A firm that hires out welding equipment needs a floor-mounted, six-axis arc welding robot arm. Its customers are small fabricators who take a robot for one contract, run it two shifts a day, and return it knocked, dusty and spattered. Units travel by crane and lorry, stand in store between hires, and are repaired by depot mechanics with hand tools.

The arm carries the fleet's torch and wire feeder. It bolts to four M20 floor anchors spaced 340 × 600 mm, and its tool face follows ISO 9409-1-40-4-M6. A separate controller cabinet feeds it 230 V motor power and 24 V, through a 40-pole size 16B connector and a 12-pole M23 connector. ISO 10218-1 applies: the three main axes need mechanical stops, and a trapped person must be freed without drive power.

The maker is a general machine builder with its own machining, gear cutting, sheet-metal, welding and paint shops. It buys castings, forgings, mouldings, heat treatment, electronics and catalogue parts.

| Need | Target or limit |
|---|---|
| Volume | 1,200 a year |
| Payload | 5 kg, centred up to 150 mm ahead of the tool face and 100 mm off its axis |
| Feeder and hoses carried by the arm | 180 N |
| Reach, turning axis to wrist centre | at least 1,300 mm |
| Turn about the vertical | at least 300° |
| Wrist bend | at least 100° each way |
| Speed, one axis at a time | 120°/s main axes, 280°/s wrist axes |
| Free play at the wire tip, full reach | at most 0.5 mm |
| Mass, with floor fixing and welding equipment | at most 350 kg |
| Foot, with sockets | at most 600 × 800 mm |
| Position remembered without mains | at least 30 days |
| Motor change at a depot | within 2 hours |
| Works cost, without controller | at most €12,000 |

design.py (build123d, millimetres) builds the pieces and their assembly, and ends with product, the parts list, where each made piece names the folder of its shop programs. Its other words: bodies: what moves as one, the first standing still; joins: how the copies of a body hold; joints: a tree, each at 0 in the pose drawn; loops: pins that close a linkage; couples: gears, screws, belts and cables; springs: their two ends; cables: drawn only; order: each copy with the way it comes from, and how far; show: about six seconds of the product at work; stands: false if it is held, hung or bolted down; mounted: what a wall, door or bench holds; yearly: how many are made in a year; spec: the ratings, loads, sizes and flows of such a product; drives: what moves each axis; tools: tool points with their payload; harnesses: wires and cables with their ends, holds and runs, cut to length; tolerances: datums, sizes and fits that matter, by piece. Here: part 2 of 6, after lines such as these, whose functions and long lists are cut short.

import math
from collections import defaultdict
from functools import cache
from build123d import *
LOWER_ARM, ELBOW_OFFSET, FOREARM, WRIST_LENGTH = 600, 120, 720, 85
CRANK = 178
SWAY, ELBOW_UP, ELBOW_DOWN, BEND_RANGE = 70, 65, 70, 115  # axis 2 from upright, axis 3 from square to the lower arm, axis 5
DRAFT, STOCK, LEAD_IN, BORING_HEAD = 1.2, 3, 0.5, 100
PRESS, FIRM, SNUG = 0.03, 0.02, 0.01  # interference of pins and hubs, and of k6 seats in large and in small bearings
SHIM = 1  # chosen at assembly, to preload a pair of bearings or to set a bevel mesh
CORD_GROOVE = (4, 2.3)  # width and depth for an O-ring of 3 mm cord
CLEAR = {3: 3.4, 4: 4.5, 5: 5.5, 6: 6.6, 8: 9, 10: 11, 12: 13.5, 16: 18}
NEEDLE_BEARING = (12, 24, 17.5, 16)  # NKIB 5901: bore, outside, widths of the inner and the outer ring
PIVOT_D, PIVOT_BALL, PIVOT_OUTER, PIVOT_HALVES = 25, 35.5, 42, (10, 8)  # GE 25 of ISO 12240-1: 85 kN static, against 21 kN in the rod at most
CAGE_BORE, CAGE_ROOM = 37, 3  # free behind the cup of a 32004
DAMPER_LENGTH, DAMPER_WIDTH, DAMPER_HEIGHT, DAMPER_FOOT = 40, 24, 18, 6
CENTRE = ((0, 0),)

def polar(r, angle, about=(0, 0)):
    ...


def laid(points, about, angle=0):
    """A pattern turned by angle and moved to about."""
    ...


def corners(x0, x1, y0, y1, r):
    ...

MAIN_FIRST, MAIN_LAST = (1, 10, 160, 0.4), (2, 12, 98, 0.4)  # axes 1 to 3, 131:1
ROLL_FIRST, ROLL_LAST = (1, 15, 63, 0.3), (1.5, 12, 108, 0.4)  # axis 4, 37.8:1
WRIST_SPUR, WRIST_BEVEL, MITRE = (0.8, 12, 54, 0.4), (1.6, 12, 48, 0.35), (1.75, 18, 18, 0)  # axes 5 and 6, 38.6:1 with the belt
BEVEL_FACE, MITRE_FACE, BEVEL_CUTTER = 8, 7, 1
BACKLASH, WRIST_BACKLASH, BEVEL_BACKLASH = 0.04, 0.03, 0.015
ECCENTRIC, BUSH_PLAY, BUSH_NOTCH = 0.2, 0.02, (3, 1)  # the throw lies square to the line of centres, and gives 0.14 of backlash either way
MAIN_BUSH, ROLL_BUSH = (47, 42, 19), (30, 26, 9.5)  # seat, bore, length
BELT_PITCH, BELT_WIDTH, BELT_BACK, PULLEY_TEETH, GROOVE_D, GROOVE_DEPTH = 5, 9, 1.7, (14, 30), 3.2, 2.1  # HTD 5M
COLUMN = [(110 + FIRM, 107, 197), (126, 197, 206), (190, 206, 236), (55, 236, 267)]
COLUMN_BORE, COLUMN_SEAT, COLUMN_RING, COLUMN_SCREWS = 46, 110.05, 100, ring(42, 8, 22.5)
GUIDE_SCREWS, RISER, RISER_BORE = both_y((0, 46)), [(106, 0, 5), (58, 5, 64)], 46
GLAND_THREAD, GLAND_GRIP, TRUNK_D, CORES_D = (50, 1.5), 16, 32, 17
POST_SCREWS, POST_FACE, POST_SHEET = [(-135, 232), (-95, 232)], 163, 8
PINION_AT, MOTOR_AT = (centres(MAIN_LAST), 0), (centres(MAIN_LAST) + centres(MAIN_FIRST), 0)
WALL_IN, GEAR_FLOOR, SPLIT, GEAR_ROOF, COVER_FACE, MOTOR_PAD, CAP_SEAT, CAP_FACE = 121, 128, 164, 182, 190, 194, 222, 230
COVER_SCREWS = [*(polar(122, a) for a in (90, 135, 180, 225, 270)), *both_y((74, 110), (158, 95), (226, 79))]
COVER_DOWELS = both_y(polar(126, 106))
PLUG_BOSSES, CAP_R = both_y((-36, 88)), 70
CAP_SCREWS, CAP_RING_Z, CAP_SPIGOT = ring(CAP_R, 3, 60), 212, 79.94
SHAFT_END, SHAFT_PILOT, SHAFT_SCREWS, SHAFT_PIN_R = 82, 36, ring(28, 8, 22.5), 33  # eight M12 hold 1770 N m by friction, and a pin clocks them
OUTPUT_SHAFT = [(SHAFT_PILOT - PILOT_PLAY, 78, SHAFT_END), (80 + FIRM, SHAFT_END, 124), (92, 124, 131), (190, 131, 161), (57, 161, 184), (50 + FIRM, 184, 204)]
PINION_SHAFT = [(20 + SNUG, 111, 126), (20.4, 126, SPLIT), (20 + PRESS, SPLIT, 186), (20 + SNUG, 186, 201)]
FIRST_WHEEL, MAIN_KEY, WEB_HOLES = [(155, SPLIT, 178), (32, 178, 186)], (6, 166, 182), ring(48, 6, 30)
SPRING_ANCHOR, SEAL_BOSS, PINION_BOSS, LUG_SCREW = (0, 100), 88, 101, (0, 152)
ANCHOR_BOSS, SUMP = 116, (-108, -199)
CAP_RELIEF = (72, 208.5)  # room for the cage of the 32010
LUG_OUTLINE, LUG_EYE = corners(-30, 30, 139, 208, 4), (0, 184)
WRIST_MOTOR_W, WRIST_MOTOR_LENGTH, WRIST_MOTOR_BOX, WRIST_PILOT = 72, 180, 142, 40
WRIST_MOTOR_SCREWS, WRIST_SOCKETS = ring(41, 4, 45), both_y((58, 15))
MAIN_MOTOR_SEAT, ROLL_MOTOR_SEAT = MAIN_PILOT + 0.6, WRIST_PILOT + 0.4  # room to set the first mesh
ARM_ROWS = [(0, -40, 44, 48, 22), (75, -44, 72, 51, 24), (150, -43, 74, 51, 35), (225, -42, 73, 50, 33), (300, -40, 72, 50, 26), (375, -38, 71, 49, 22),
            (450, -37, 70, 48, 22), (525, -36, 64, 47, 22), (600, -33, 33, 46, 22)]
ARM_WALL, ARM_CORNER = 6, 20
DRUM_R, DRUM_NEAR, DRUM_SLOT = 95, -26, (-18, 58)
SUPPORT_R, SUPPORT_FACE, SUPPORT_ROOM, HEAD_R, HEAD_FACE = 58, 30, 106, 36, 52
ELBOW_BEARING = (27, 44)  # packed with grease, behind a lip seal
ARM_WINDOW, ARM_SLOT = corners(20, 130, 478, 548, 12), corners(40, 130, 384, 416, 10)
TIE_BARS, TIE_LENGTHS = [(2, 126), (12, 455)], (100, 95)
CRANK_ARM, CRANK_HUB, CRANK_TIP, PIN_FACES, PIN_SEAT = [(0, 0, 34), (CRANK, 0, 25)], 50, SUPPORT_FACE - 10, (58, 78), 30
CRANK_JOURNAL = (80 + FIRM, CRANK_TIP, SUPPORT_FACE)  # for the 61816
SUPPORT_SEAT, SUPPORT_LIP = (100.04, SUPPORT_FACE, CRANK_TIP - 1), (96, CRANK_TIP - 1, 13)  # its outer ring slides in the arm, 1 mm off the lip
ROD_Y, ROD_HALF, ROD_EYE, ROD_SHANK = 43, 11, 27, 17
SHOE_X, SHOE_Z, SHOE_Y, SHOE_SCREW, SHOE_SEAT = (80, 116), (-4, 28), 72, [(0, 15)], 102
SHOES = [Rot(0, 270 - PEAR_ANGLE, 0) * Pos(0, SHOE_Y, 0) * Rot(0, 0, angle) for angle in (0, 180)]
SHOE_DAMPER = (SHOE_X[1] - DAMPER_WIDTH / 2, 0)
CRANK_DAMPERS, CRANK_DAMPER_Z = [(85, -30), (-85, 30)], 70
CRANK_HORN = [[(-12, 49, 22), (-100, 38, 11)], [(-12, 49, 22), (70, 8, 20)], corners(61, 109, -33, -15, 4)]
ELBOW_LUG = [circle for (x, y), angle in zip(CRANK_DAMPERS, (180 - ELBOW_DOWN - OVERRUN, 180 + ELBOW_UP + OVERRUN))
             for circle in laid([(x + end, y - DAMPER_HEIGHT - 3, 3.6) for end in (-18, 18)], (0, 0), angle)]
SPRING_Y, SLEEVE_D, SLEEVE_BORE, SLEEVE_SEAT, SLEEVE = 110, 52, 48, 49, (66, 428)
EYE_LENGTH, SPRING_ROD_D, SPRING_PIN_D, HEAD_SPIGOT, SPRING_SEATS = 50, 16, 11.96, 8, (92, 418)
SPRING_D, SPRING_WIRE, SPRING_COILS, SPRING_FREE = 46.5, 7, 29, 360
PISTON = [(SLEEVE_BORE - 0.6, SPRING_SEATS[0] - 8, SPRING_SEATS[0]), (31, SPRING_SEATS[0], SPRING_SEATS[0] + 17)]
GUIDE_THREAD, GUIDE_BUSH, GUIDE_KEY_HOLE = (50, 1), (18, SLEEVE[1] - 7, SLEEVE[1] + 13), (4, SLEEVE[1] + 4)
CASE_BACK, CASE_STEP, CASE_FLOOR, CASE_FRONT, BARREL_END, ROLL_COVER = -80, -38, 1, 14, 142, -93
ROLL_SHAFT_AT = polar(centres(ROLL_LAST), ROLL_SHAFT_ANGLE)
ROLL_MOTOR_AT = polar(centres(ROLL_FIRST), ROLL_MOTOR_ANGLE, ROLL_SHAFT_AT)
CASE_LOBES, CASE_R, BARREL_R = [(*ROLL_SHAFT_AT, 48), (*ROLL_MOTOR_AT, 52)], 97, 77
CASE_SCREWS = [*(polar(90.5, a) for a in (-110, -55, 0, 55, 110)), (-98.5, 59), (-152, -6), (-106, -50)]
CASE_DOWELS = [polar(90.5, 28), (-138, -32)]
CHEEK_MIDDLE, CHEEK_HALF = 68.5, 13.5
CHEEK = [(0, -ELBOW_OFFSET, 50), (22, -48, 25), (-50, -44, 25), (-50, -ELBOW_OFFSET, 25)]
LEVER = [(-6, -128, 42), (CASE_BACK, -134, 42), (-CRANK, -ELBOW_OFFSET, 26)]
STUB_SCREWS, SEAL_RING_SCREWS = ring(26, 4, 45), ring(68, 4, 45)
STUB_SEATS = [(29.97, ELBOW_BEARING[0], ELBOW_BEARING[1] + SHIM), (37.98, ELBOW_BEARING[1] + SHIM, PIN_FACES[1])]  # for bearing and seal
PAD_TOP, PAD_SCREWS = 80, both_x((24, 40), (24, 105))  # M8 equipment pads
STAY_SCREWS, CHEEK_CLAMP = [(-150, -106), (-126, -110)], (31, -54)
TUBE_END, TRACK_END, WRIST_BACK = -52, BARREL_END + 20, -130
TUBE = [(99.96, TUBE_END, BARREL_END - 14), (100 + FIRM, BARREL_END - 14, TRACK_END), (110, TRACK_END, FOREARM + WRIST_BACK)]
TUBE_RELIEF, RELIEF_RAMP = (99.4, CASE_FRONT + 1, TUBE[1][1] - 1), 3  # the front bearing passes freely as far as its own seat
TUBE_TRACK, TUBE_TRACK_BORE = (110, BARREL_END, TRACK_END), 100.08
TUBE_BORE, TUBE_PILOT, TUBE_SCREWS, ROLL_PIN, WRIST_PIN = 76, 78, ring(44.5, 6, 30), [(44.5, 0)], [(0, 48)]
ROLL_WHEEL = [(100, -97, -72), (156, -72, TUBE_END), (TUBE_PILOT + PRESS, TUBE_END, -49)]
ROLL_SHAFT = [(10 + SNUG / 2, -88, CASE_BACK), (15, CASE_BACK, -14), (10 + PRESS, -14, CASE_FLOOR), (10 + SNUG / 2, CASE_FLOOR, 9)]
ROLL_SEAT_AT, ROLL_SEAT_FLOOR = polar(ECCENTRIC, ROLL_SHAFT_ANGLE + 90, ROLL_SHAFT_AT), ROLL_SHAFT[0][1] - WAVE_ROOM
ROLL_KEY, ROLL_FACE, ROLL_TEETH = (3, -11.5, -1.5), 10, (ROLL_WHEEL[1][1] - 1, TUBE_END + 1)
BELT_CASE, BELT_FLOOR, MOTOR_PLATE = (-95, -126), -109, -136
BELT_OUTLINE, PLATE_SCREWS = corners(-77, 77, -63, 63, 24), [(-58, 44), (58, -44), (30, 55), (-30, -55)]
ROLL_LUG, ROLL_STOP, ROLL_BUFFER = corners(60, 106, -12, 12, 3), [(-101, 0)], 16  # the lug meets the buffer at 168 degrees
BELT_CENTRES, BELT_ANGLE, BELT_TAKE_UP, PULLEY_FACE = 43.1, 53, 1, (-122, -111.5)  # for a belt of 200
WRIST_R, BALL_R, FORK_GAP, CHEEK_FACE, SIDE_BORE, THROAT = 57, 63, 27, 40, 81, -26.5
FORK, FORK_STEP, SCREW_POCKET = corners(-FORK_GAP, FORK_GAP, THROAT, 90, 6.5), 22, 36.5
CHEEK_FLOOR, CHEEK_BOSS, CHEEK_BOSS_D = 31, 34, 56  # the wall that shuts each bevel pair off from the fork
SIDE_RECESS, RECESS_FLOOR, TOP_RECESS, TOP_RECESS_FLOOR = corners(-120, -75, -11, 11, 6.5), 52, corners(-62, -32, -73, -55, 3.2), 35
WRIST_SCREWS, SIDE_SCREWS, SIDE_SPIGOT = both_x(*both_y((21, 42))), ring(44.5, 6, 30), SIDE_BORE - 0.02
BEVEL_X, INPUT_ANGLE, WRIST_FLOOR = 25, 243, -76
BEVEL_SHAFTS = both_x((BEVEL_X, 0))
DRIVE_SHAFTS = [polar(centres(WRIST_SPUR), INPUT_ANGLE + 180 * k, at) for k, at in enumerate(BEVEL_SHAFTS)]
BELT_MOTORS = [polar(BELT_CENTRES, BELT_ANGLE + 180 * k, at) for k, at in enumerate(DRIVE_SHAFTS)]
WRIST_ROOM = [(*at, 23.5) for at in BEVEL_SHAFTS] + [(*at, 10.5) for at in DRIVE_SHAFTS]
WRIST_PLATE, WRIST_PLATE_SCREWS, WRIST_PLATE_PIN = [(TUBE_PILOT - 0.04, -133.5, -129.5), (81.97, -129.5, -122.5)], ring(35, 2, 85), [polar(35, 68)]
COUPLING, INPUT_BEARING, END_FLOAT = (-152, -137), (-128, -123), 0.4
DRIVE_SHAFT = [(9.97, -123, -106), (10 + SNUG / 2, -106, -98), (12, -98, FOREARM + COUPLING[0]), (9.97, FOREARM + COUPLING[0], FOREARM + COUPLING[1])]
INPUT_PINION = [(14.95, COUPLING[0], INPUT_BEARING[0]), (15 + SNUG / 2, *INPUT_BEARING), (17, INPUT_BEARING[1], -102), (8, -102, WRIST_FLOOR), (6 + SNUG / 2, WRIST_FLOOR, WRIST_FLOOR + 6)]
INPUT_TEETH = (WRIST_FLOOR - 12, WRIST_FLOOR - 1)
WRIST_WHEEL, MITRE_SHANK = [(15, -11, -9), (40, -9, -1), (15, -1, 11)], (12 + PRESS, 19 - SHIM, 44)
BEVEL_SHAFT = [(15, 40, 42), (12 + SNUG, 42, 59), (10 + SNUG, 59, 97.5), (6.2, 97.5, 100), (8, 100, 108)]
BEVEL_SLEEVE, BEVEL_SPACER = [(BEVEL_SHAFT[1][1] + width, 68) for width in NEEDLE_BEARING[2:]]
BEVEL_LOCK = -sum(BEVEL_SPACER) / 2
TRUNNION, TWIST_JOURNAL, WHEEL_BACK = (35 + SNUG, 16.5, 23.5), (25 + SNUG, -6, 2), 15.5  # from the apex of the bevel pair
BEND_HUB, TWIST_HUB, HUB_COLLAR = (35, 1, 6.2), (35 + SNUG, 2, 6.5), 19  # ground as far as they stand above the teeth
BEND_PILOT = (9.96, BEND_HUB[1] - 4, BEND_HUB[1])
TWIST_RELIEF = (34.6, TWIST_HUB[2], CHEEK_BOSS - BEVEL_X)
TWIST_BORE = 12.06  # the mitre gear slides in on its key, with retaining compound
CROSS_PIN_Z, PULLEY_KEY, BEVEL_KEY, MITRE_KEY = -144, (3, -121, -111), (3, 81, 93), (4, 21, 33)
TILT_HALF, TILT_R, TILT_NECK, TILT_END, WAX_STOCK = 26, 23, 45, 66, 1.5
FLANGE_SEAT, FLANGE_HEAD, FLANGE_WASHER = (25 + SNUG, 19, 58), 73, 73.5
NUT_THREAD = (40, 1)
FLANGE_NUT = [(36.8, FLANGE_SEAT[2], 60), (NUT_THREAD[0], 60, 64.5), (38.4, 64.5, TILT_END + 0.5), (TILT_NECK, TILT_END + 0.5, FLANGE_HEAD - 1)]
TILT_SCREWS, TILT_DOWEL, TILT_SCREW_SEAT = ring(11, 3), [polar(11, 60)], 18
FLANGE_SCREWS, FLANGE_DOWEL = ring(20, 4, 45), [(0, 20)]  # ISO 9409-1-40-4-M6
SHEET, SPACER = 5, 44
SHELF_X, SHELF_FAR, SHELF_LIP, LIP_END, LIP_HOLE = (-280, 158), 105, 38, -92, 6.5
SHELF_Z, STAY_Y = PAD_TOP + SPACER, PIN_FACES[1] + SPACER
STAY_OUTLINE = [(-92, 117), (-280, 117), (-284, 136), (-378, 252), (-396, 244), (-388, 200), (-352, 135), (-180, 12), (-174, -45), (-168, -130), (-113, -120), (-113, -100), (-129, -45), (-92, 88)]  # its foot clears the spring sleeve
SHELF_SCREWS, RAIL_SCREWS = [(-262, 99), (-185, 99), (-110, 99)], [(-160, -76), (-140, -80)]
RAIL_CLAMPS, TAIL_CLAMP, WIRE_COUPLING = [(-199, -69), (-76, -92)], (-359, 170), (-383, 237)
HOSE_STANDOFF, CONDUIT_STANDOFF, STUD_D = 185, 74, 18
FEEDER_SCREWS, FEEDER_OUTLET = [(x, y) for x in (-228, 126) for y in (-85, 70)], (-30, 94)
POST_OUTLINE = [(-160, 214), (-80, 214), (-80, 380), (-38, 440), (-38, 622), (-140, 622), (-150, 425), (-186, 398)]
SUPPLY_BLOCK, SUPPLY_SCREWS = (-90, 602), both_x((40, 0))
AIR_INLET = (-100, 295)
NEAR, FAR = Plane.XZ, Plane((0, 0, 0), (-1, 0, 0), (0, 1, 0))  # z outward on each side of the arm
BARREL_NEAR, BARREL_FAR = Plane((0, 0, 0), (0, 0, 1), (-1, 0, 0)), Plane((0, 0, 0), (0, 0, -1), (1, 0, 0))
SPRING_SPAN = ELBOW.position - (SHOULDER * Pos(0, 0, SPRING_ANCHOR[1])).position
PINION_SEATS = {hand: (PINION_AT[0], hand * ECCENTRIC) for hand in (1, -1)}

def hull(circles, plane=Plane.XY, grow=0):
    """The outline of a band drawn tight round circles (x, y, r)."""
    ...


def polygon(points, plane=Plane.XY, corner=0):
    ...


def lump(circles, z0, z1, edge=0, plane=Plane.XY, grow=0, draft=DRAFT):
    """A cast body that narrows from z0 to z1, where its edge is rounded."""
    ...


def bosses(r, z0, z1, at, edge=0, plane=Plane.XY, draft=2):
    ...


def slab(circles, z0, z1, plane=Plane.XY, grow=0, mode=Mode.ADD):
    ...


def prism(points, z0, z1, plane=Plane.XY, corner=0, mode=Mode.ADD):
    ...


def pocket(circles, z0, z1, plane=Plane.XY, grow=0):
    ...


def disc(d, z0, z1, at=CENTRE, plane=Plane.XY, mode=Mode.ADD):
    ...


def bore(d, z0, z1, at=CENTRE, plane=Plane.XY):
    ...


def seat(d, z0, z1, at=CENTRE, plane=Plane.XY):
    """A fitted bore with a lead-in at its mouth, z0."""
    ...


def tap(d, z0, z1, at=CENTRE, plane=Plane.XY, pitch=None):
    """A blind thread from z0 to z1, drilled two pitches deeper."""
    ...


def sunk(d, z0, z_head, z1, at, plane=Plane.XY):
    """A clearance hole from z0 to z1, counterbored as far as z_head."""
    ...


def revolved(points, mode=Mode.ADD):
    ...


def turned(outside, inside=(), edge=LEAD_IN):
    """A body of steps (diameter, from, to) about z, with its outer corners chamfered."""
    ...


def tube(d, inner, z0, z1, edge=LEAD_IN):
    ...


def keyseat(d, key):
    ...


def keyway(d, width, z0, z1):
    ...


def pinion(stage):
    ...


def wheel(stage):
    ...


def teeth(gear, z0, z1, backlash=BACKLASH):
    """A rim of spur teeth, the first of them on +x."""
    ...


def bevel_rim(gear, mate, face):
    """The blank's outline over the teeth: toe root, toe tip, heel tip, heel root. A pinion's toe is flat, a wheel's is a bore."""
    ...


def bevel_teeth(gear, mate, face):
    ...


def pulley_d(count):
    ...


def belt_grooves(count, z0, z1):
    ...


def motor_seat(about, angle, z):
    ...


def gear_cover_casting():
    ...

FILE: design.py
def gear_cover(hand):
    """One casting serves both sides; the boss that comes to lie on top is tapped for the filler plug."""
    filler = PLUG_BOSSES[hand > 0]
    with BuildPart() as cover:
        add(gear_cover_casting())
        split(bisect_by=Plane.XY.offset(SPLIT), keep=Keep.TOP)
        pocket([(0, 0, CAP_R), *[(*at, 10) for at in CAP_SCREWS]], CAP_SEAT, CAP_FACE, grow=2)
        seat(80, CAP_SEAT, GEAR_ROOF)
        tap(6, CAP_SEAT, CAP_SEAT - 12, CAP_SCREWS)
        seat(MAIN_BUSH[0], GEAR_ROOF, PINION_SHAFT[-1][2] + SHIM, [PINION_SEATS[hand]])
        bore(CAGE_BORE, GEAR_ROOF, PINION_SHAFT[-1][2] + CAGE_ROOM, [PINION_SEATS[hand]])
        motor_seat(MOTOR_AT, 0, MOTOR_PAD)
        bore(38, MOTOR_PAD, MOTOR_PAD + 5, [filler])
        bore(16, GEAR_ROOF, MOTOR_PAD, [filler])
        bore(20, COVER_FACE + 1, COVER_FACE - 4, COVER_SCREWS)
        bore(CLEAR[8], SPLIT, COVER_FACE, COVER_SCREWS)
        bore(8, SPLIT, COVER_FACE, COVER_DOWELS)
    return cover.part


@cache
def make_gear_cover():
    return gear_cover(1)


@cache
def make_left_gear_cover():
    return gear_cover(-1)


@cache
def bearing_cap_casting():
    with BuildPart() as cap:
        add([lump([(0, 0, CAP_R)], CAP_SEAT - 2, CAP_FACE, 3), *bosses(9.5, CAP_SEAT - 2, CAP_FACE - 1, CAP_SCREWS, 1)])
        add(bosses(42.5, CAP_SEAT - 2, 203, CENTRE))
        add(bosses(33, 203, CAP_SEAT - 2.5, CENTRE, 4), mode=Mode.SUBTRACT)
    return cap.part


@cache
def make_bearing_cap():
    end, (width, depth) = OUTPUT_SHAFT[-1][2] + SHIM, CORD_GROOVE
    with BuildPart() as cap:  # its spigot preloads the taper roller bearings through a shim
        add(bearing_cap_casting())
        revolved([(0, end), (CAP_SPIGOT / 2 - LEAD_IN, end), (CAP_SPIGOT / 2, end + LEAD_IN), (CAP_SPIGOT / 2, CAP_SEAT), (90, CAP_SEAT), (90, end - 5), (0, end - 5)], Mode.SUBTRACT)
        revolved([(r, CAP_RING_Z + side * width / 2) for r, side in ((40 - depth, -1), (41, -1), (41, 1), (40 - depth, 1))], Mode.SUBTRACT)
        bore(CAP_RELIEF[0], end, CAP_RELIEF[1])
        sunk(6, CAP_FACE, CAP_SEAT + 3, CAP_SEAT, CAP_SCREWS)
    return cap.part


# ======== Lower arm, crank and rod
def arm_body(rows, wall=0):
    sections = []
    for z, back, front, half, relief in rows:
        back, front, half, lean = back + wall, front - wall, half - wall, 2.5
        with BuildSketch(Plane.XY.offset(z)) as section:
            Polygon((front, 0), (front - lean, half), (back + lean, half), (back, 0), (back + relief - wall / 3, -half), (front - lean, -half), align=None)
            fillet([v for v in section.vertices() if abs(v.Y) > 1], ARM_CORNER - wall)
        sections.append(section.sketch)
    with BuildPart() as body:
        loft(sections)
    return body.part


def both_ways(circles, z0, z1, edge, plane=Plane.XY):
    """A cast body with its parting at z = 0."""
    return [lump(circles, 0, z0, edge, plane), lump(circles, 0, z1, edge, plane)]


@cache
def lower_arm_skin():
    with BuildPart() as arm:
        add(arm_body(ARM_ROWS))
        add([lump([(0, 0, DRUM_R)], 0, -DRUM_NEAR, 6, NEAR), lump([(0, 0, DRUM_R)], 0, -SHAFT_END - STOCK, 0, NEAR)])
        add(lump([(0, 0, SUPPORT_R)], 0, SUPPORT_FACE + 1, 2, NEAR))
        add(lump(ELBOW_LUG, 38, SHAFT_END, 2, NEAR))
        add(both_ways([(0, LOWER_ARM, HEAD_R)], -HEAD_FACE - STOCK, HEAD_FACE + STOCK, 0, NEAR))
    return arm.part


@cache
def lower_arm_core():
    """The cable way: in through the slot of the foot, out through the window under the elbow."""
    with BuildPart() as core:
        add(arm_body([(60, -40, 62, 50, 23), *ARM_ROWS[2:-2], (512, -36, 65, 47, 22)], ARM_WALL))
        add(lump(ELBOW_LUG, 60, 36, 4, NEAR, grow=14), mode=Mode.SUBTRACT)
        for outline in ([(0, 0, 76)], [(0, 0, 30), *[(*polar(140, angle), 14) for angle in (150, 205, 255, 308)]]):
            add(both_ways(outline, -DRUM_SLOT[1], -DRUM_SLOT[0], 6, NEAR))
        add(both_ways(ARM_WINDOW, -27, 27, 8, NEAR) + both_ways(ARM_SLOT, -16, 16, 8, NEAR))
        add(lump([(0, 0, SUPPORT_R)], 1 - DRUM_SLOT[0], SUPPORT_LIP[2], 2, NEAR), mode=Mode.SUBTRACT)
        add(lump([(0, 0, 46)], 0, 58, 0, NEAR))
    return core.part


def shoe_notch(shoe):
    """The floor of the notch whose shoulder backs a stop shoe."""
    return hull(corners(SHOE_X[0], DRUM_R + 8, -60, SHOE_Z[1], 4.5), Plane(Pos(0, -DAMPER_LENGTH / 2 - 1, 0) * shoe * NEAR.location))


@cache
def make_lower_arm():
    head = [(0, LOWER_ARM)]
    with BuildPart() as arm:
        add(lower_arm_skin())
        add(lower_arm_core(), mode=Mode.SUBTRACT)
        bore(200, -SHAFT_END, -SHAFT_END - 5, plane=NEAR)
        seat(SHAFT_PILOT, -SHAFT_END, -DRUM_SLOT[1], plane=NEAR)
        bore(78, -DRUM_SLOT[1] + 1, -DRUM_SLOT[1] - 2, plane=NEAR)
        bore(CLEAR[12], -DRUM_SLOT[1], -SHAFT_END, SHAFT_SCREWS, NEAR)
        bore(8, -SHAFT_END, 13 - SHAFT_END, [(-SHAFT_PIN_R, 0)], NEAR)
        bore(SUPPORT_ROOM, SUPPORT_FACE, 60, plane=NEAR)
        seat(*SUPPORT_SEAT, plane=NEAR)
        bore(*SUPPORT_LIP, plane=NEAR)
        for side in (NEAR, FAR):
            bore(90, HEAD_FACE, HEAD_FACE + 5, head, side)
            seat(55, HEAD_FACE, ELBOW_BEARING[0], head, side)
            bore(49, HEAD_FACE, ELBOW_BEARING[0] - 4, head, side)
        for shoe in SHOES:
            extrude(shoe_notch(shoe), amount=DAMPER_LENGTH, dir=(0, 1, 0), mode=Mode.SUBTRACT)
            tap(10, SHOE_X[0], SHOE_X[0] - 21, SHOE_SCREW, Plane(shoe * Plane.YZ.location))
        bore(8, -60, 60, TIE_BARS, NEAR)
    return arm.part


@cache
def make_stop_shoe():
    (heel, toe), (low, high) = SHOE_X, SHOE_Z
    with BuildPart() as shoe:
        slab([(heel + 1, low + 1, 1), (toe - 1, low + 1, 1), (toe - 3, high - 3, 3), (heel + 5, high - 5, 5)], -DAMPER_LENGTH / 2, DAMPER_LENGTH / 2, NEAR)
        sunk(10, toe, SHOE_SEAT, heel, SHOE_SCREW, Plane.YZ)
        tap(6, low, low + 7.5, [SHOE_DAMPER])
    return shoe.part


@cache
def crank_casting():
    back = SHAFT_END + STOCK
    with BuildPart() as crank:
        add(lump(CRANK_ARM, back, PIN_FACES[0] + 3, 5))
        add(lump([(CRANK, 0, 28)], back, PIN_FACES[0] - STOCK))
        add(lump([(0, 0, CRANK_HUB)], back, PIN_FACES[0] + 1, 3))
        add(lump([(0, 0, 44)], PIN_FACES[0] + 2, CRANK_TIP - STOCK))
        add([lump(outline, back, PIN_FACES[0] + 0.5 * k, 2) for k, outline in enumerate(CRANK_HORN)])
    return crank.part


@cache
def make_crank():
    tip, pin, r = CRANK_TIP, [(CRANK, 0)], CRANK_JOURNAL[0] / 2
    with BuildPart() as crank:  # its journal carries the support bearing of the lower arm
        add(crank_casting())
        split(bisect_by=Plane.XY.offset(SHAFT_END), keep=Keep.BOTTOM)
        revolved([(0, tip), (r - LEAD_IN, tip), (r, tip + LEAD_IN), (r, SUPPORT_FACE), (50, SUPPORT_FACE), (50, tip - 5), (0, tip - 5)], Mode.SUBTRACT)
        seat(SHAFT_PILOT, SHAFT_END, SHAFT_END - 5)
        bore(CLEAR[12], tip, SHAFT_END, SHAFT_SCREWS)
        bore(8, SHAFT_END, SHAFT_END - 13, [(-SHAFT_PIN_R, 0)])
        bore(60, PIN_FACES[0] - 5, PIN_FACES[0], pin)
        bore(39, SHAFT_END, PIN_FACES[1], pin)
        seat(PIN_SEAT, PIN_FACES[1], PIN_FACES[0], pin)
        for x, y in CRANK_DAMPERS:
            prism([(x - 27, y), (x + 27, y), (x + 27, y - 8), (x - 27, y - 8)], PIN_FACES[0] - 1, SHAFT_END, mode=Mode.SUBTRACT)
            tap(6, -y, -y - 8, [(x, CRANK_DAMPER_Z)], Plane.XZ)
    return crank.part


@cache
def rod_casting():
    eyes = [(0, 0), (LOWER_ARM, 0)]
    with BuildPart() as rod:
        add(both_ways([(*at, ROD_SHANK) for at in eyes], 1 - ROD_HALF, ROD_HALF - 1, 7))
        for at in eyes:
            add(both_ways([(*at, ROD_EYE)], -ROD_HALF - 2, ROD_HALF + 2, 0))
            add(bosses(17, ROD_HALF + 2, 0, [at]) + bosses(17, -ROD_HALF - 2, 0, [at]), mode=Mode.SUBTRACT)
    return rod.part


@cache
def make_parallel_rod():
    eyes = [(0, 0), (LOWER_ARM, 0)]
    with BuildPart() as rod:
        add(rod_casting())
        disc(3 * LOWER_ARM, -ROD_HALF, ROD_HALF, mode=Mode.INTERSECT)
        seat(PIVOT_OUTER - FIRM, -ROD_HALF, PIVOT_HALVES[1], eyes)
        bore(38, PIVOT_HALVES[1], ROD_HALF, eyes)
    return rod.part


# ======== Upper arm
def cheek(side, *outlines):
    """A cheek of the elbow fork, thickest at the parting."""
    thin = [(z, CHEEK_HALF - abs(z - CASE_BACK) * math.tan(math.radians(DRAFT))) for z in (-210, CASE_BACK, 52)]
    with BuildPart() as plate:
        middle = BARREL_NEAR.offset(-side * CHEEK_MIDDLE)
        for outline in outlines:
            add([lump(outline, 0, way * (CHEEK_HALF + 0.2), 6, middle, draft=0) for way in (1, -1)])
        prism([(side * CHEEK_MIDDLE + half, z) for z, half in thin] + [(side * CHEEK_MIDDLE - half, z) for z, half in thin[::-1]], 0, 200, Plane.XZ, mode=Mode.INTERSECT)
    return plate.part


@cache
def elbow_housing_skin():
    with BuildPart() as housing:
        add(lump([(0, 0, CASE_R), *CASE_LOBES], CASE_BACK, CASE_STEP, 8))
        add(lump([(0, 0, CASE_R), *CASE_LOBES], CASE_BACK, CASE_BACK - STOCK))
        add(lump([(0, 0, BARREL_R + 3), *CASE_LOBES], CASE_STEP - 10, CASE_FRONT + STOCK, 2, grow=-2))
        add(lump([(0, 0, BARREL_R)], 0, BARREL_END + STOCK))
        add(lump(corners(-38, 38, 40, PAD_TOP + 5, 4), CASE_STEP - 5, 124, 0))
        add([cheek(-1, CHEEK, LEVER), cheek(1, CHEEK), lump(corners(-82.5, -54.5, -104, -50, 3), CASE_BACK, -52)])
    return housing.part


@cache
def elbow_housing_core():
    """The gear case of axis 4 and the bore for the forearm."""
    lobes = [(*ROLL_SHAFT_AT, 38), (*ROLL_MOTOR_AT, 27)]
    with BuildPart() as core:
        add(lump([(0, 0, 85.5), *lobes], CASE_BACK - STOCK, CASE_STEP - 8, 4))
        add(lump([(0, 0, 70), *lobes], CASE_STEP - 14, CASE_FLOOR - 2, 4, grow=-1))
        add(lump([(0, 0, 59.5)], CASE_FLOOR - 3, BARREL_END + STOCK))
    return core.part


@cache
def make_elbow_housing():
    elbow, pin = [(0, -ELBOW_OFFSET)], [(-CRANK, -ELBOW_OFFSET)]
    with BuildPart() as housing:
        add(elbow_housing_skin())
        add(elbow_housing_core(), mode=Mode.SUBTRACT)
        pocket([(0, 0, CASE_R), *CASE_LOBES], ROLL_COVER - 1, CASE_BACK, grow=1)
        bore(160, BARREL_END, BARREL_END + 5)
        seat(125, BARREL_END, BARREL_END - 13)
        seat(125, CASE_FLOOR - 2, CASE_FLOOR + 13)
        tap(4, BARREL_END, BARREL_END - 10, SEAL_RING_SCREWS)
        seat(ROLL_BUSH[0], CASE_FLOOR - 2, ROLL_SHAFT[-1][2], [ROLL_SEAT_AT])
        bore(21, CASE_FLOOR, ROLL_SHAFT[-1][2] + 1, [ROLL_SEAT_AT])
        pocket(laid(corners(-60, 38, -90, 100, 1), ROLL_MOTOR_AT), CASE_FRONT, CASE_FRONT + 5)
        seat(ROLL_MOTOR_SEAT, CASE_FRONT, CASE_FLOOR - 3, [ROLL_MOTOR_AT])
        tap(5, CASE_FRONT, CASE_FRONT - 10, laid(WRIST_MOTOR_SCREWS[1:], ROLL_MOTOR_AT))
        tap(5, CASE_BACK, CASE_BACK + 11, CASE_SCREWS)
        bore(4, CASE_BACK, CASE_BACK + 9, CASE_DOWELS)
        # Elbow fork and rod lever
        for side in (BARREL_NEAR, BARREL_FAR):
            bore(68, PIN_FACES[1], PIN_FACES[1] + 5, elbow, side)
            seat(38, PIN_FACES[1], HEAD_FACE, elbow, side)
            tap(6, PIN_FACES[1], PIN_FACES[1] - 14, laid(STUB_SCREWS, elbow[0]), side)
        bore(39, PIN_FACES[1], PIN_FACES[1] + 5, pin, BARREL_NEAR)
        bore(39, PIN_FACES[0] - 5, PIN_FACES[0], pin, BARREL_NEAR)
        seat(PIN_SEAT, PIN_FACES[1], PIN_FACES[0], pin, BARREL_NEAR)
        # Equipment pads
        pocket(corners(-45, 45, 25, 135, 1), -PAD_TOP - 10, -PAD_TOP, Plane.XZ)
        tap(8, -PAD_TOP, -PAD_TOP + 19, PAD_SCREWS, Plane.XZ)
        bore(22, PIN_FACES[1], PIN_FACES[1] + 5, STAY_SCREWS, BARREL_NEAR)
        bore(8, PIN_FACES[1], HEAD_FACE, STAY_SCREWS, BARREL_NEAR)
        bore(18, PIN_FACES[1], PIN_FACES[1] + 5, [CHEEK_CLAMP], BARREL_NEAR)
        tap(5, PIN_FACES[1], PIN_FACES[1] - 10, [CHEEK_CLAMP], BARREL_NEAR)
    return housing.part


@cache
def roll_cover_casting():
    with BuildPart() as cover:
        add(lump([(0, 0, CASE_R), *CASE_LOBES], CASE_BACK + STOCK, ROLL_COVER, 4))
        add(bosses(54, ROLL_COVER, CASE_BACK + STOCK, CENTRE), mode=Mode.SUBTRACT)
    return cover.part


@cache
def make_roll_gear_cover():
    with BuildPart() as cover:
        add(roll_cover_casting())
        split(bisect_by=Plane.XY.offset(CASE_BACK), keep=Keep.BOTTOM)
        seat(120, CASE_BACK, CASE_BACK - 10)
        bore(112, CASE_BACK, ROLL_COVER)
        seat(ROLL_BUSH[0], CASE_BACK, ROLL_SEAT_FLOOR, [ROLL_SEAT_AT])
        sunk(5, ROLL_COVER, CASE_BACK - 7, CASE_BACK, CASE_SCREWS)
        bore(4, CASE_BACK, ROLL_COVER, CASE_DOWELS)
        bore(8, CASE_BACK, ROLL_COVER, ROLL_STOP)
    return cover.part


@cache
def make_belt_case():
    front, back = BELT_CASE
    with BuildPart() as case:  # the drive shafts' rear bearings float in its plain bores
        slab(BELT_OUTLINE, back, front)
        side = case.part.bounding_box().max.X
        slab(ROLL_LUG, back, front)
        fillet(case.edges().filter_by(Axis.Z).sort_by_distance((side, 0, back))[:2], 8.5)
        pocket([(0, 0, 55), *[(*at, 19) for at in BELT_MOTORS]], back, BELT_FLOOR)
        seat(ROLL_WHEEL[0][0] + 0.05, front, ROLL_WHEEL[0][1])
        seat(26, BELT_FLOOR, front, DRIVE_SHAFTS)
        sunk(6, BELT_FLOOR, BELT_FLOOR + 6.5, front, TUBE_SCREWS)
        tap(5, back, back + 12, PLATE_SCREWS)
    return case.part


@cache
def make_motor_plate():
    with BuildPart() as plate:  # each motor shifts 0.75 either way on its M4 screws, to tension its belt
        slab(BELT_OUTLINE, MOTOR_PLATE, BELT_CASE[1])
        bore(WRIST_PILOT + 2 * BELT_TAKE_UP, MOTOR_PLATE, BELT_CASE[1], BELT_MOTORS)
        bore(4, MOTOR_PLATE, BELT_CASE[1], [p for at in BELT_MOTORS for p in laid(WRIST_MOTOR_SCREWS, at)])
        bore(CLEAR[5], MOTOR_PLATE, BELT_CASE[1], PLATE_SCREWS)
    return plate.part


# ======== Wrist
@cache
def wrist_blank():
    waist = -math.sqrt(BALL_R**2 - WRIST_R**2)
    with BuildPart() as blank:
        with BuildSketch(Plane.XZ):
            with BuildLine():
                Polyline((WRIST_R, waist), (WRIST_R, WRIST_BACK), (0, WRIST_BACK), (0, polar(BALL_R, 56)[1]), polar(BALL_R, 56))
                ThreePointArc(polar(BALL_R, 56), (BALL_R, 0), (WRIST_R, waist))
            make_face()
        revolve(axis=Axis.Z)
    return blank.part


def wrist_core():
    return lump(WRIST_ROOM, WRIST_BACK - 60, WRIST_FLOOR - STOCK, 2, grow=-1)


def neck_grooves():
    """The cast hollows in the fork's throat, in which the tilt body's neck lies at both ends of its swing."""
    for way in (1, -1):
        pocket([(0, way * y, TILT_NECK / 2 + 0.7) for y in (-1.5, 12)], 0, 100, Plane(Rot(way * BEND_RANGE, 0, 0)))


@cache
def wrist_casting():
    back, front = WRIST_BACK - STOCK, polar(BALL_R, 56)[1] + 2
    with BuildPart() as casting:
        Sphere(BALL_R)
        disc(2 * WRIST_R, back - 2, 0)
        prism([(0, back - 1.5), (70, back), (70, front), (0, front + 1.5), (-70, front), (-70, back)], -70, 70, Plane.YZ, mode=Mode.INTERSECT)
        gaps = [corners(2 - FORK_GAP, FORK_GAP - 2, THROAT + 2, 90, 8), *(corners(x - 20, x + 20, -24, 90, 6) for x in (CHEEK_FACE + 22, -CHEEK_FACE - 22))]
        add([lump(gap, 70 * way, 0, plane=Plane.XZ) for gap in gaps for way in (1, -1)] + [wrist_core()], mode=Mode.SUBTRACT)
        neck_grooves()
    return casting.part


def tooth_room(side):
    with BuildSketch(side.offset(CHEEK_FLOOR)) as room:
        Circle(SIDE_BORE / 2 - 0.5)
        Circle(CHEEK_BOSS_D / 2, mode=Mode.SUBTRACT)
    return room.sketch


@cache
def make_wrist_housing():
    ledge = WRIST_PLATE[1][2]
    with BuildPart() as housing:
        add(wrist_blank())
        # The fork, stepped back above and below for the swing of the flange
        pocket(FORK, -70, 70, Plane.XZ)
        neck_grooves()
        pocket(TOP_RECESS, -70, -TOP_RECESS_FLOOR, Plane.XZ)
        for way in (1, -1):
            pocket(corners(-FORK_GAP, FORK_GAP, -59, 90, 8.5), way * FORK_STEP, way * 70, Plane.XZ)
            pocket(SIDE_RECESS, way * RECESS_FLOOR, way * 70, BARREL_NEAR)
            for x0 in (13, -29):
                pocket([*corners(x0, x0 + 16, WRIST_BACK + 14, -70, 3.2)[::2], (x0 + 8, -48, 8)], way * SCREW_POCKET, way * 70, Plane.XZ)
        # Each cheek is a closed grease case for its bevel pair; only the wheel's sealed hub passes its wall
        for side in (BARREL_NEAR, BARREL_FAR):
            bore(100, CHEEK_FACE, 70, plane=side)
            seat(SIDE_BORE, CHEEK_FACE, CHEEK_BOSS, plane=side)
            extrude(tooth_room(side), amount=CHEEK_BOSS - CHEEK_FLOOR, mode=Mode.SUBTRACT)
            seat(47, CHEEK_BOSS, FORK_GAP - 2, plane=side)
            tap(3, CHEEK_FACE, CHEEK_FACE - 7, SIDE_SCREWS, side)
        bore(6, -60, -BEVEL_X, [(BEVEL_LOCK, 0)], BARREL_NEAR)
        bore(6, 60, BEVEL_X, [(BEVEL_LOCK, 0)], BARREL_NEAR)
        # Gear room and bearing seats
        pocket(WRIST_ROOM, WRIST_BACK, WRIST_FLOOR)
        seat(82, WRIST_BACK, ledge)
        tap(3, ledge, ledge + 6.5, WRIST_PLATE_SCREWS)
        bore(4, ledge, ledge + 9, WRIST_PLATE_PIN)
        bore(4, WRIST_BACK, WRIST_BACK + 9, WRIST_PIN)
        seat(26, WRIST_FLOOR, -BEVEL_SPACER[0], BEVEL_SHAFTS)
        seat(NEEDLE_BEARING[1], -BEVEL_SPACER[0], THROAT - 3, BEVEL_SHAFTS)
        seat(19, WRIST_FLOOR, WRIST_FLOOR + 6, DRIVE_SHAFTS)
        bore(15, WRIST_FLOOR, WRIST_FLOOR + 7, DRIVE_SHAFTS)
        bore(CLEAR[6], WRIST_BACK, WRIST_BACK + 14, WRIST_SCREWS)
    return housing.part


@cache
def wrist_plate_blank():
    with BuildPart() as blank:
        turned(WRIST_PLATE)
    return blank.part


@cache
def make_wrist_plate():
    back, front = WRIST_PLATE[0][1], WRIST_PLATE[1][2]
    with BuildPart() as plate:  # closes the gear room, carries the input pinions' second bearings and centres the wrist in the tube
        add(wrist_plate_blank())
        seat(24, front, INPUT_BEARING[0] - END_FLOAT, DRIVE_SHAFTS)
        bore(22, front, back, DRIVE_SHAFTS)
        bore(CLEAR[3], front, back, WRIST_PLATE_SCREWS)
        bore(4, front, back, WRIST_PLATE_PIN)
    return plate.part


@cache
def tilt_casting():
    with BuildPart() as casting:
        disc(2 * TILT_R, -TILT_HALF - WAX_STOCK, TILT_HALF + WAX_STOCK, plane=BARREL_NEAR)
        chamfer(casting.edges().filter_by(GeomType.CIRCLE), 2 * WAX_STOCK)
        disc(TILT_NECK, 0, TILT_END + WAX_STOCK)
        bore(32, 9 + WAX_STOCK, TILT_END + WAX_STOCK)
    return casting.part

@cache
def make_tilt_body():
    with BuildPart() as body:
        add(tilt_casting())
        disc(200, -TILT_HALF, TILT_HALF, plane=BARREL_NEAR, mode=Mode.INTERSECT)
        split(bisect_by=Plane.XY.offset(TILT_END), keep=Keep.BOTTOM)
        bore(NUT_THREAD[0], TILT_END, FLANGE_SEAT[2])
        for plane, mouth in ((Plane.XY, FLANGE_SEAT[2]), (BARREL_NEAR, TILT_HALF)):
            seat(37, mouth, FLANGE_SEAT[1], plane=plane)
            bore(35, FLANGE_SEAT[1], 9, plane=plane)
        seat(10, TILT_HALF, TILT_HALF - 5, plane=BARREL_FAR)
        tap(5, TILT_HALF, TILT_HALF - 9.5, TILT_SCREWS, BARREL_FAR)
        bore(4, TILT_HALF, TILT_HALF - 9, TILT_DOWEL, BARREL_FAR)
    return body.part


# ======== Gears and shafts of axes 1 to 3
def web(face):
    """The section of the forged recess in one face of an output wheel."""
    return polygon([(38, face + 12), (41, face - 12), (83, face - 12), (86, face + 12)], Plane.XZ, 4)


@cache
def make_column():
    with BuildPart() as column:  # the fixed wheel of axis 1, with the cable tube
        turned(COLUMN, [(COLUMN_BORE, COLUMN[0][1], COLUMN[-1][2])])
        revolve(web(COLUMN[2][2]), Axis.Z, mode=Mode.SUBTRACT)
        tap(12, COLUMN[0][1], COLUMN[0][1] + 22, COLUMN_SCREWS)
        teeth(wheel(MAIN_LAST), *COLUMN[2][1:])
    return column.part


@cache
def make_output_shaft():
    with BuildPart() as shaft:
        turned(OUTPUT_SHAFT)
        revolve(web(OUTPUT_SHAFT[3][2]), Axis.Z, mode=Mode.SUBTRACT)
        tap(12, SHAFT_END, SHAFT_END + 21, SHAFT_SCREWS)
        bore(8, SHAFT_END, SHAFT_END + 13, [(SHAFT_PIN_R, 0)])
        teeth(wheel(MAIN_LAST), *OUTPUT_SHAFT[3][1:])
    return shaft.part


@cache
def make_pinion_shaft():
    with BuildPart() as shaft:
        turned(PINION_SHAFT)
        keyseat(20, MAIN_KEY)
        teeth(pinion(MAIN_LAST), *PINION_SHAFT[1][1:])
    return shaft.part


@cache
def make_first_wheel():
    z0, z1 = FIRST_WHEEL[0][1], FIRST_WHEEL[1][2]
    with BuildPart() as gear:
        turned(FIRST_WHEEL, [(20, z0, z1)])
        bore(25, z0, z1, WEB_HOLES)
        keyway(20, MAIN_KEY[0], z0, z1)
        teeth(wheel(MAIN_FIRST), *FIRST_WHEEL[0][1:])
    return gear.part


def bush_blank(size):
    outer, inner, length = size
    with BuildPart() as blank:
        tube(outer - BUSH_PLAY, inner - 1.5, 0, length, 0.3)
    return blank.part


def eccentric_bush(size):
    """It is turned by the notch in its thick side, and fixed with retaining compound."""
    (outer, inner, length), (width, depth) = size, BUSH_NOTCH
    with BuildPart() as bush:
        add(bush_blank(size))
        seat(inner, length, 0, [(0, -ECCENTRIC)])
        with Locations((0, outer / 2, length)):
            Box(width, outer / 2, 2 * depth, mode=Mode.SUBTRACT)
    return bush.part


@cache
def make_eccentric_bush():
    return eccentric_bush(MAIN_BUSH)


@cache
def make_roll_eccentric_bush():
    return eccentric_bush(ROLL_BUSH)


# ======== Pivots and balancing springs
@cache
def make_rod_pin():
    end, step = ROD_Y - PIVOT_HALVES[0] + 1, PIN_FACES[0] + 1
    with BuildPart() as pin:  # its screw draws bearing, spacer and lever tight against the head
        turned([(PIVOT_D + SNUG, end, step), (PIN_SEAT + PRESS, step, PIN_FACES[1]), (38, PIN_FACES[1], SHAFT_END + 1)])
        tap(10, end, end + 18)
    return pin.part


@cache
def make_rod_spacer():
    ball = ROD_Y + PIVOT_HALVES[0]
    with BuildPart() as spacer:
        turned([(29.5, ball, ball + 2), (38, ball + 2, PIN_FACES[0])], [(PIVOT_D + 0.1, ball, PIN_FACES[0])], 0.3)
    return spacer.part


@cache
def make_elbow_stub():
    face, end = PIN_FACES[1], SPRING_Y - 5
    with BuildPart() as stub:
        turned([*STUB_SEATS, (66, face, face + 8), (24, face + 8, end)])
        sunk(6, face + 8, face + 4, face, STUB_SCREWS)
        tap(10, end, end - 20)
    return stub.part


@cache
def make_spring_pin():
    face, end = ANCHOR_BOSS, SPRING_Y - 5
    with BuildPart() as pin:
        turned([(SPRING_PIN_D, end - 4, end - 1.15), (9, end - 1.15, end), (SPRING_PIN_D, end, SPRING_Y + 5), (20, SPRING_Y + 5, face), (16 + PRESS, face, GEAR_FLOOR + 1)], edge=0.3)
    return pin.part


def stud(z_shoulder, z_end):
    """Steps of an M12 stud with its thread relief."""
    relief = z_shoulder + math.copysign(4, z_end - z_shoulder)
    return sorted([(9.4, *sorted((z_shoulder, relief))), (12, *sorted((relief, z_end)))], key=lambda s: s[1])


@cache
def make_spring_head():
    top = SLEEVE[0]
    with BuildPart() as head:  # welded to the sleeve all round
        turned([*stud(EYE_LENGTH, EYE_LENGTH - 20), (18, EYE_LENGTH, top - 2), (SLEEVE_SEAT - 0.1, top - 2, top + HEAD_SPIGOT)])
        with BuildSketch(Plane.XZ):
            with BuildLine():
                Polyline((SLEEVE_D / 2, top - 5), (SLEEVE_D / 2, top), (8, top), (8, EYE_LENGTH), (10, EYE_LENGTH))
                RadiusArc((10, EYE_LENGTH), (SLEEVE_D / 2, top - 5), -16)
            make_face()
        revolve(axis=Axis.Z)
    return head.part


@cache
def make_spring_sleeve():
    top, bottom = SLEEVE
    with BuildPart() as sleeve:
        steps = top + HEAD_SPIGOT + 1, SPRING_SEATS[1] - 2
        turned([(SLEEVE_D, top, bottom)], [(SLEEVE_SEAT, top, steps[0]), (SLEEVE_BORE, *steps), (GUIDE_THREAD[0], steps[1], bottom)], 0.3)
    return sleeve.part


@cache
def make_balancing_spring():
    with BuildPart() as spring:
        disc(SPRING_D, 0, SPRING_SEATS[1] - SPRING_SEATS[0])
        bore(SPRING_D - 2 * SPRING_WIRE, 0, SPRING_SEATS[1] - SPRING_SEATS[0])
    return spring.part


@cache
def make_spring_plug():
    with BuildPart() as plug:  # the piston, which runs in grease
        turned(PISTON, [(12, PISTON[0][1], PISTON[1][2])])
    return plug.part


@cache
def make_spring_rod():
    top, bottom = PISTON[1][2], SPRING_SPAN.length - EYE_LENGTH
    with BuildPart() as rod:
        turned([*stud(top, top - 20), (SPRING_ROD_D, top, bottom), *stud(bottom, bottom + 20)])
    return rod.part


@cache
def make_spring_guide():
    top, end, (hole, z) = SPRING_SEATS[1], SLEEVE[1], GUIDE_KEY_HOLE
    with BuildPart() as guide:  # M50 x 1, with thread lock
        turned([(GUIDE_THREAD[0], top, end - 2.5), (48.4, end - 2.5, end), (SLEEVE_D, end, end + 3)])
        with BuildSketch(Plane.XZ):
            with BuildLine():
                Polyline((14, end + 14), (0, end + 14), (0, end + 2), (SLEEVE_D / 2, end + 2))
                RadiusArc((SLEEVE_D / 2, end + 2), (14, end + 14), -12)
            make_face()
        revolve(axis=Axis.Z)
        seat(GUIDE_BUSH[0], end + 14, top)
        for side in (NEAR, FAR):  # for a hook spanner
            bore(hole, SLEEVE_D / 2 - hole, SLEEVE_D, [(0, z)], side)
    return guide.part


# ======== Axis 4
def tube_relief():
    (d, z0, z1), r = TUBE_RELIEF, TUBE[0][0] / 2
    return [(r, z0), (d / 2, z0 + RELIEF_RAMP), (d / 2, z1 - RELIEF_RAMP), (r, z1)]


@cache
def make_forearm_tube():
    end = TUBE[-1][2]
    with BuildPart() as arm:
        turned(TUBE, [(TUBE_PILOT, TUBE_END, TUBE_END + 4), (TUBE_BORE, TUBE_END + 4, end - 4), (TUBE_PILOT, end - 4, end)])
        revolved(tube_relief(), Mode.SUBTRACT)
        tap(6, TUBE_END, TUBE_END + 16.5, TUBE_SCREWS)
        tap(6, end, end - 13, WRIST_SCREWS)
        bore(4, TUBE_END, TUBE_END + 9, ROLL_PIN)
        bore(4, end, end - 9, WRIST_PIN)
    return arm.part


@cache
def make_tube_wear_ring():
    with BuildPart() as track:  # hardened and plunge ground
        turned([TUBE_TRACK], [(TUBE_TRACK_BORE, *TUBE_TRACK[1:])], 0.8)
    return track.part


@cache
def make_seal_ring():
    with BuildPart() as collar:
        turned([(154, BARREL_END, TRACK_END)], [(119, BARREL_END, BARREL_END + 12), (125, BARREL_END + 12, TRACK_END)])
        sunk(4, TRACK_END, BARREL_END + 12, BARREL_END, SEAL_RING_SCREWS)
    return collar.part


@cache
def make_tube_spacer():
    with BuildPart() as spacer:
        tube(108, 100.1, TUBE_END + SHIM, CASE_FLOOR)
    return spacer.part


@cache
def make_roll_wheel():
    z0, z1 = ROLL_WHEEL[0][1], ROLL_WHEEL[-1][2]
    with BuildPart() as gear:
        turned(ROLL_WHEEL, [(72, z0, z1)])
        bore(CLEAR[6], z0, TUBE_END, TUBE_SCREWS)
        bore(4, TUBE_END, TUBE_END - 9, ROLL_PIN)
        teeth(wheel(ROLL_LAST), *ROLL_WHEEL[1][1:])
    return gear.part


@cache
def make_roll_pinion_shaft():
    with BuildPart() as shaft:
        turned(ROLL_SHAFT)
        keyseat(10, ROLL_KEY)
        teeth(pinion(ROLL_LAST), *ROLL_TEETH)
    return shaft.part


@cache
def make_roll_first_wheel():
    z0 = ROLL_SHAFT[2][1]
    with BuildPart() as gear:
        turned([(59, z0, z0 + ROLL_FACE), (15, z0 + ROLL_FACE, CASE_FLOOR)], [(10, z0, CASE_FLOOR)], 0.3)
        keyway(10, ROLL_KEY[0], z0, CASE_FLOOR)
        teeth(wheel(ROLL_FIRST), z0, z0 + ROLL_FACE)
    return gear.part


@cache
def make_roll_motor_pinion():
    with BuildPart() as gear:
        tube(13, 8, 0, ROLL_FACE + 2, 0.3)
        teeth(pinion(ROLL_FIRST), 0, ROLL_FACE + 2)
        keyway(8, 2, 0, ROLL_FACE + 2)
    return gear.part


# ======== Axes 5 and 6
@cache
def make_motor_pulley():
    count, (back, front) = PULLEY_TEETH[0], PULLEY_FACE
    with BuildPart() as pulley:
        turned([(26, back - 2, back), (pulley_d(count), back, front)], [(8, back - 2, front)], 0.3)
        belt_grooves(count, back, front)
        keyway(8, 2, back - 2, front)
    return pulley.part


@cache
def make_shaft_pulley():
    count, back, rim, front = PULLEY_TEETH[1], DRIVE_SHAFT[0][1], PULLEY_FACE[1], DRIVE_SHAFT[1][1]
    with BuildPart() as pulley:
        turned([(pulley_d(count), back, rim), (51, rim, rim + 1.5), (15, rim + 1.5, front)], [(10, back, front)], 0.3)
        belt_grooves(count, back, rim)
        keyway(10, PULLEY_KEY[0], back, front)
    return pulley.part


@cache
def make_drive_shaft():
    with BuildPart() as shaft:
        turned(DRIVE_SHAFT, edge=0.3)
        keyseat(10, PULLEY_KEY)
        bore(3, -8, 8, [(0, FOREARM + CROSS_PIN_Z)], Plane.YZ)
    return shaft.part


@cache
def make_input_pinion():
    with BuildPart() as gear:
        turned(INPUT_PINION, edge=0.3)
        seat(10, COUPLING[0], COUPLING[1] + 0.5)
        bore(3, -9, 9, [(0, CROSS_PIN_Z)], Plane.YZ)
        teeth(pinion(WRIST_SPUR), *INPUT_TEETH, WRIST_BACKLASH)
    return gear.part


@cache
def make_wrist_wheel():
    hub = WRIST_WHEEL[0][1], WRIST_WHEEL[2][2]
    with BuildPart() as gear:
        turned(WRIST_WHEEL, [(10, *hub)], 0.3)
        keyway(10, BEVEL_KEY[0], *hub)
        teeth(wheel(WRIST_SPUR), *WRIST_WHEEL[1][1:], WRIST_BACKLASH)
    return gear.part


@cache
def bevel_pinion_blank():
    rim = bevel_rim(pinion(WRIST_BEVEL), WRIST_BEVEL[2], BEVEL_FACE)
    with BuildPart() as blank:
        revolved([(0, rim[0][1]), *rim[1:], (BEVEL_SHAFT[0][0] / 2, 41), (0, 41)])
        turned(BEVEL_SHAFT, edge=0.3)
    return blank.part


@cache
def make_bevel_pinion():
    with BuildPart() as gear:
        add(bevel_pinion_blank())
        keyseat(10, BEVEL_KEY)
        bevel_teeth(pinion(WRIST_BEVEL), WRIST_BEVEL[2], BEVEL_FACE)
    return gear.part


def bevel_wheel_blank(*hub):
    """The disc and trunnion that both large bevel wheels have; hub: the steps on the side of the teeth."""
    rim = bevel_rim(wheel(WRIST_BEVEL), WRIST_BEVEL[1], BEVEL_FACE)
    turned([*hub, (2 * HUB_COLLAR, hub[-1][2], TRUNNION[1]), TRUNNION], edge=0.3)
    disc(2 * HUB_COLLAR, hub[-1][2], WHEEL_BACK)
    revolved([(0, rim[0][1]), *rim, (rim[3][0], WHEEL_BACK), (0, WHEEL_BACK)])


@cache
def bend_wheel_blank():
    with BuildPart() as blank:
        bevel_wheel_blank(BEND_PILOT, BEND_HUB)
    return blank.part


@cache
def make_bend_wheel():
    with BuildPart() as gear:
        add(bend_wheel_blank())
        sunk(5, TRUNNION[2], TILT_SCREW_SEAT, BEND_HUB[1], TILT_SCREWS)
        bore(4, TRUNNION[2], BEND_HUB[1], TILT_DOWEL)
        bevel_teeth(wheel(WRIST_BEVEL), WRIST_BEVEL[1], BEVEL_FACE)
    return gear.part


@cache
def twist_wheel_blank():
    with BuildPart() as blank:
        bevel_wheel_blank(TWIST_JOURNAL, TWIST_HUB, TWIST_RELIEF)
        seat(TWIST_BORE, TWIST_JOURNAL[1], TRUNNION[2])
    return blank.part


@cache
def make_twist_wheel():
    with BuildPart() as gear:
        add(twist_wheel_blank())
        keyway(12, MITRE_KEY[0], TWIST_JOURNAL[1], TRUNNION[2])
        bevel_teeth(wheel(WRIST_BEVEL), WRIST_BEVEL[1], BEVEL_FACE)
    return gear.part


@cache
def mitre_blank():
    rim, (d, shoulder, end) = bevel_rim(pinion(MITRE), MITRE[2], MITRE_FACE), MITRE_SHANK
    with BuildPart() as blank:
        revolved([(0, rim[0][1]), *rim[1:], (rim[3][0], shoulder), (0, shoulder)])
        turned([(d, shoulder - 1, end)])
    return blank.part


@cache
def make_mitre_gear():
    with BuildPart() as gear:
        add(mitre_blank())
        tap(4, MITRE_SHANK[2], MITRE_SHANK[2] - 10.5)
        keyseat(12, MITRE_KEY)
        bevel_teeth(pinion(MITRE), MITRE[2], MITRE_FACE)
    return gear.part


@cache
def make_pinion_spacer():
    with BuildPart() as spacer:
        tube(25.9, 21, *BEVEL_SPACER, 0.3)
    return spacer.part


@cache
def make_pinion_sleeve():
    with BuildPart() as sleeve:  # takes the nut's force from inner ring to inner ring
        tube(14.5, 10.1, *BEVEL_SLEEVE, 0.3)
    return sleeve.part


@cache
def make_flange_spacer():
    with BuildPart() as spacer:
        tube(36.9, 33, FLANGE_SEAT[1] + 7, FLANGE_SEAT[2] - 7, 0.3)
    return spacer.part


@cache
def make_flange_nut():
    back, (_, head, front) = FLANGE_NUT[0][1], FLANGE_NUT[-1]
    with BuildPart() as nut:  # M40 x 1, with thread lock; it clamps both outer rings against the tilt body's shoulder, and carries the seal
        turned(FLANGE_NUT, [(33, back, head + 1), (37, head + 1, front)], 0.3)
        for side in (NEAR, FAR):  # for a hook spanner
            bore(3, TILT_NECK / 2 - 2, TILT_NECK, [(0, (head + front) / 2)], side)
    return nut.part


@cache
def make_tool_flange():
    face = WRIST_LENGTH
    with BuildPart() as flange:  # ISO 9409-1-40-4-M6
        turned([FLANGE_SEAT, (28, FLANGE_SEAT[2], FLANGE_HEAD), (50, FLANGE_HEAD, face)], [(12, FLANGE_SEAT[1], FLANGE_WASHER), (17, FLANGE_WASHER, face - 6), (25, face - 6, face)])
        bore(6, FLANGE_HEAD, face, FLANGE_SCREWS)
        bore(6, face - 7, face, FLANGE_DOWEL)
        keyway(12, MITRE_KEY[0], FLANGE_SEAT[1], face)
    return flange.part


@cache
def make_wrist_cap():
    face, spigot, floor = CHEEK_FACE, SIDE_SPIGOT / 2, BEVEL_X + TRUNNION[2] + SHIM
    with BuildPart() as cap:
        revolved([(0, face - 2), (spigot - LEAD_IN, face - 2), (spigot, face - 1.5), (spigot, face), (49, face), (49, face + 4), (48, face + 5), (40, face + 5), (30, face + 14), (0, face + 14)])
        bore(77, face - 2, BEVEL_X + TRUNNION[1])
        seat(47, BEVEL_X + TRUNNION[1], floor)
        seat(36, face + 14, floor)
        sunk(3, face + 6, face + 2, face, SIDE_SCREWS)
    return cap.part


# ======== Brackets, plates and the measuring board
@cache
def make_spacer():
    with BuildPart() as spacer:
        tube(20, CLEAR[8], 0, SPACER)
    return spacer.part


def standoff(length):
    turned([(STUD_D, 0, length)])
    tap(8, 0, 14)
    tap(8, length, length - 14)


@cache
def make_hose_standoff():
    with BuildPart() as post:
        standoff(HOSE_STANDOFF)
    return post.part


@cache
def make_conduit_standoff():
    with BuildPart() as post:
        standoff(CONDUIT_STANDOFF)
    return post.part


@cache
def make_cable_riser():
    top = RISER[-1][2]
    with BuildPart() as riser:  # lifts the gland, so that a longer stretch of the harness takes the twist of axis 1
        turned(RISER, [(RISER_BORE, 0, top - 15), (GLAND_THREAD[0], top - 15, top)])
        bore(CLEAR[6], 0, RISER[0][2], GUIDE_SCREWS)
    return riser.part


@cache
def make_lifting_lug():
    with BuildPart() as lug:
        slab(LUG_OUTLINE, 0, 8)
        bore(26, 0, 8, [LUG_EYE])
        bore(CLEAR[10], 0, 8, [LUG_SCREW])
    return lug.part


@cache
def make_feeder_shelf():
    inner = -STAY_Y - SHEET
    with BuildPart() as shelf:
        with BuildSketch(Plane.YZ.offset(SHELF_X[0])) as section:
            Polygon((SHELF_FAR, 0), (SHELF_FAR, SHEET), (inner - SHEET, SHEET), (inner - SHEET, -SHELF_LIP), (inner, -SHELF_LIP), (inner, 0), align=None)
            fillet(section.vertices().sort_by_distance((inner - SHEET, SHEET))[0], 2 * SHEET)
            fillet(section.vertices().sort_by_distance((inner, 0))[0], SHEET)
        extrude(amount=SHELF_X[1] - SHELF_X[0])
        pocket(corners(LIP_END, 200, -150, -STAY_Y + 3, 3), -SHELF_LIP, SHEET)
        fillet(shelf.edges().filter_by(Axis.Z).group_by(Axis.X)[-1], 8)
        bore(CLEAR[8], 0, SHEET, [(z, x) for x, z in PAD_SCREWS])
        bore(5, 0, SHEET, FEEDER_SCREWS)
        bore(LIP_HOLE, -inner, SHEET - inner, laid(SHELF_SCREWS, (0, -SHELF_Z)), NEAR)
    return shelf.part


@cache
def make_feeder_stay():
    with BuildPart() as stay:
        prism(STAY_OUTLINE, 0, SHEET, corner=4)
        bore(CLEAR[8], 0, SHEET, [*STAY_SCREWS, WIRE_COUPLING, TAIL_CLAMP])
        bore(5, 0, SHEET, SHELF_SCREWS + RAIL_SCREWS)
    return stay.part


@cache
def make_cable_rail():
    with BuildPart() as rail:
        slab([(*at, 11) for at in RAIL_CLAMPS + RAIL_SCREWS], 0, SHEET)
        bore(CLEAR[5], 0, SHEET, RAIL_SCREWS)
        bore(5, 0, SHEET, RAIL_CLAMPS)
    return rail.part


@cache
def make_hose_post():
    with BuildPart() as post:
        prism(POST_OUTLINE, 0, POST_SHEET, corner=4)
        bore(CLEAR[8], 0, POST_SHEET, POST_SCREWS)
        bore(8, 0, POST_SHEET, laid(SUPPLY_SCREWS, SUPPLY_BLOCK))
        bore(16.2, 0, POST_SHEET, [AIR_INLET])
    return post.part
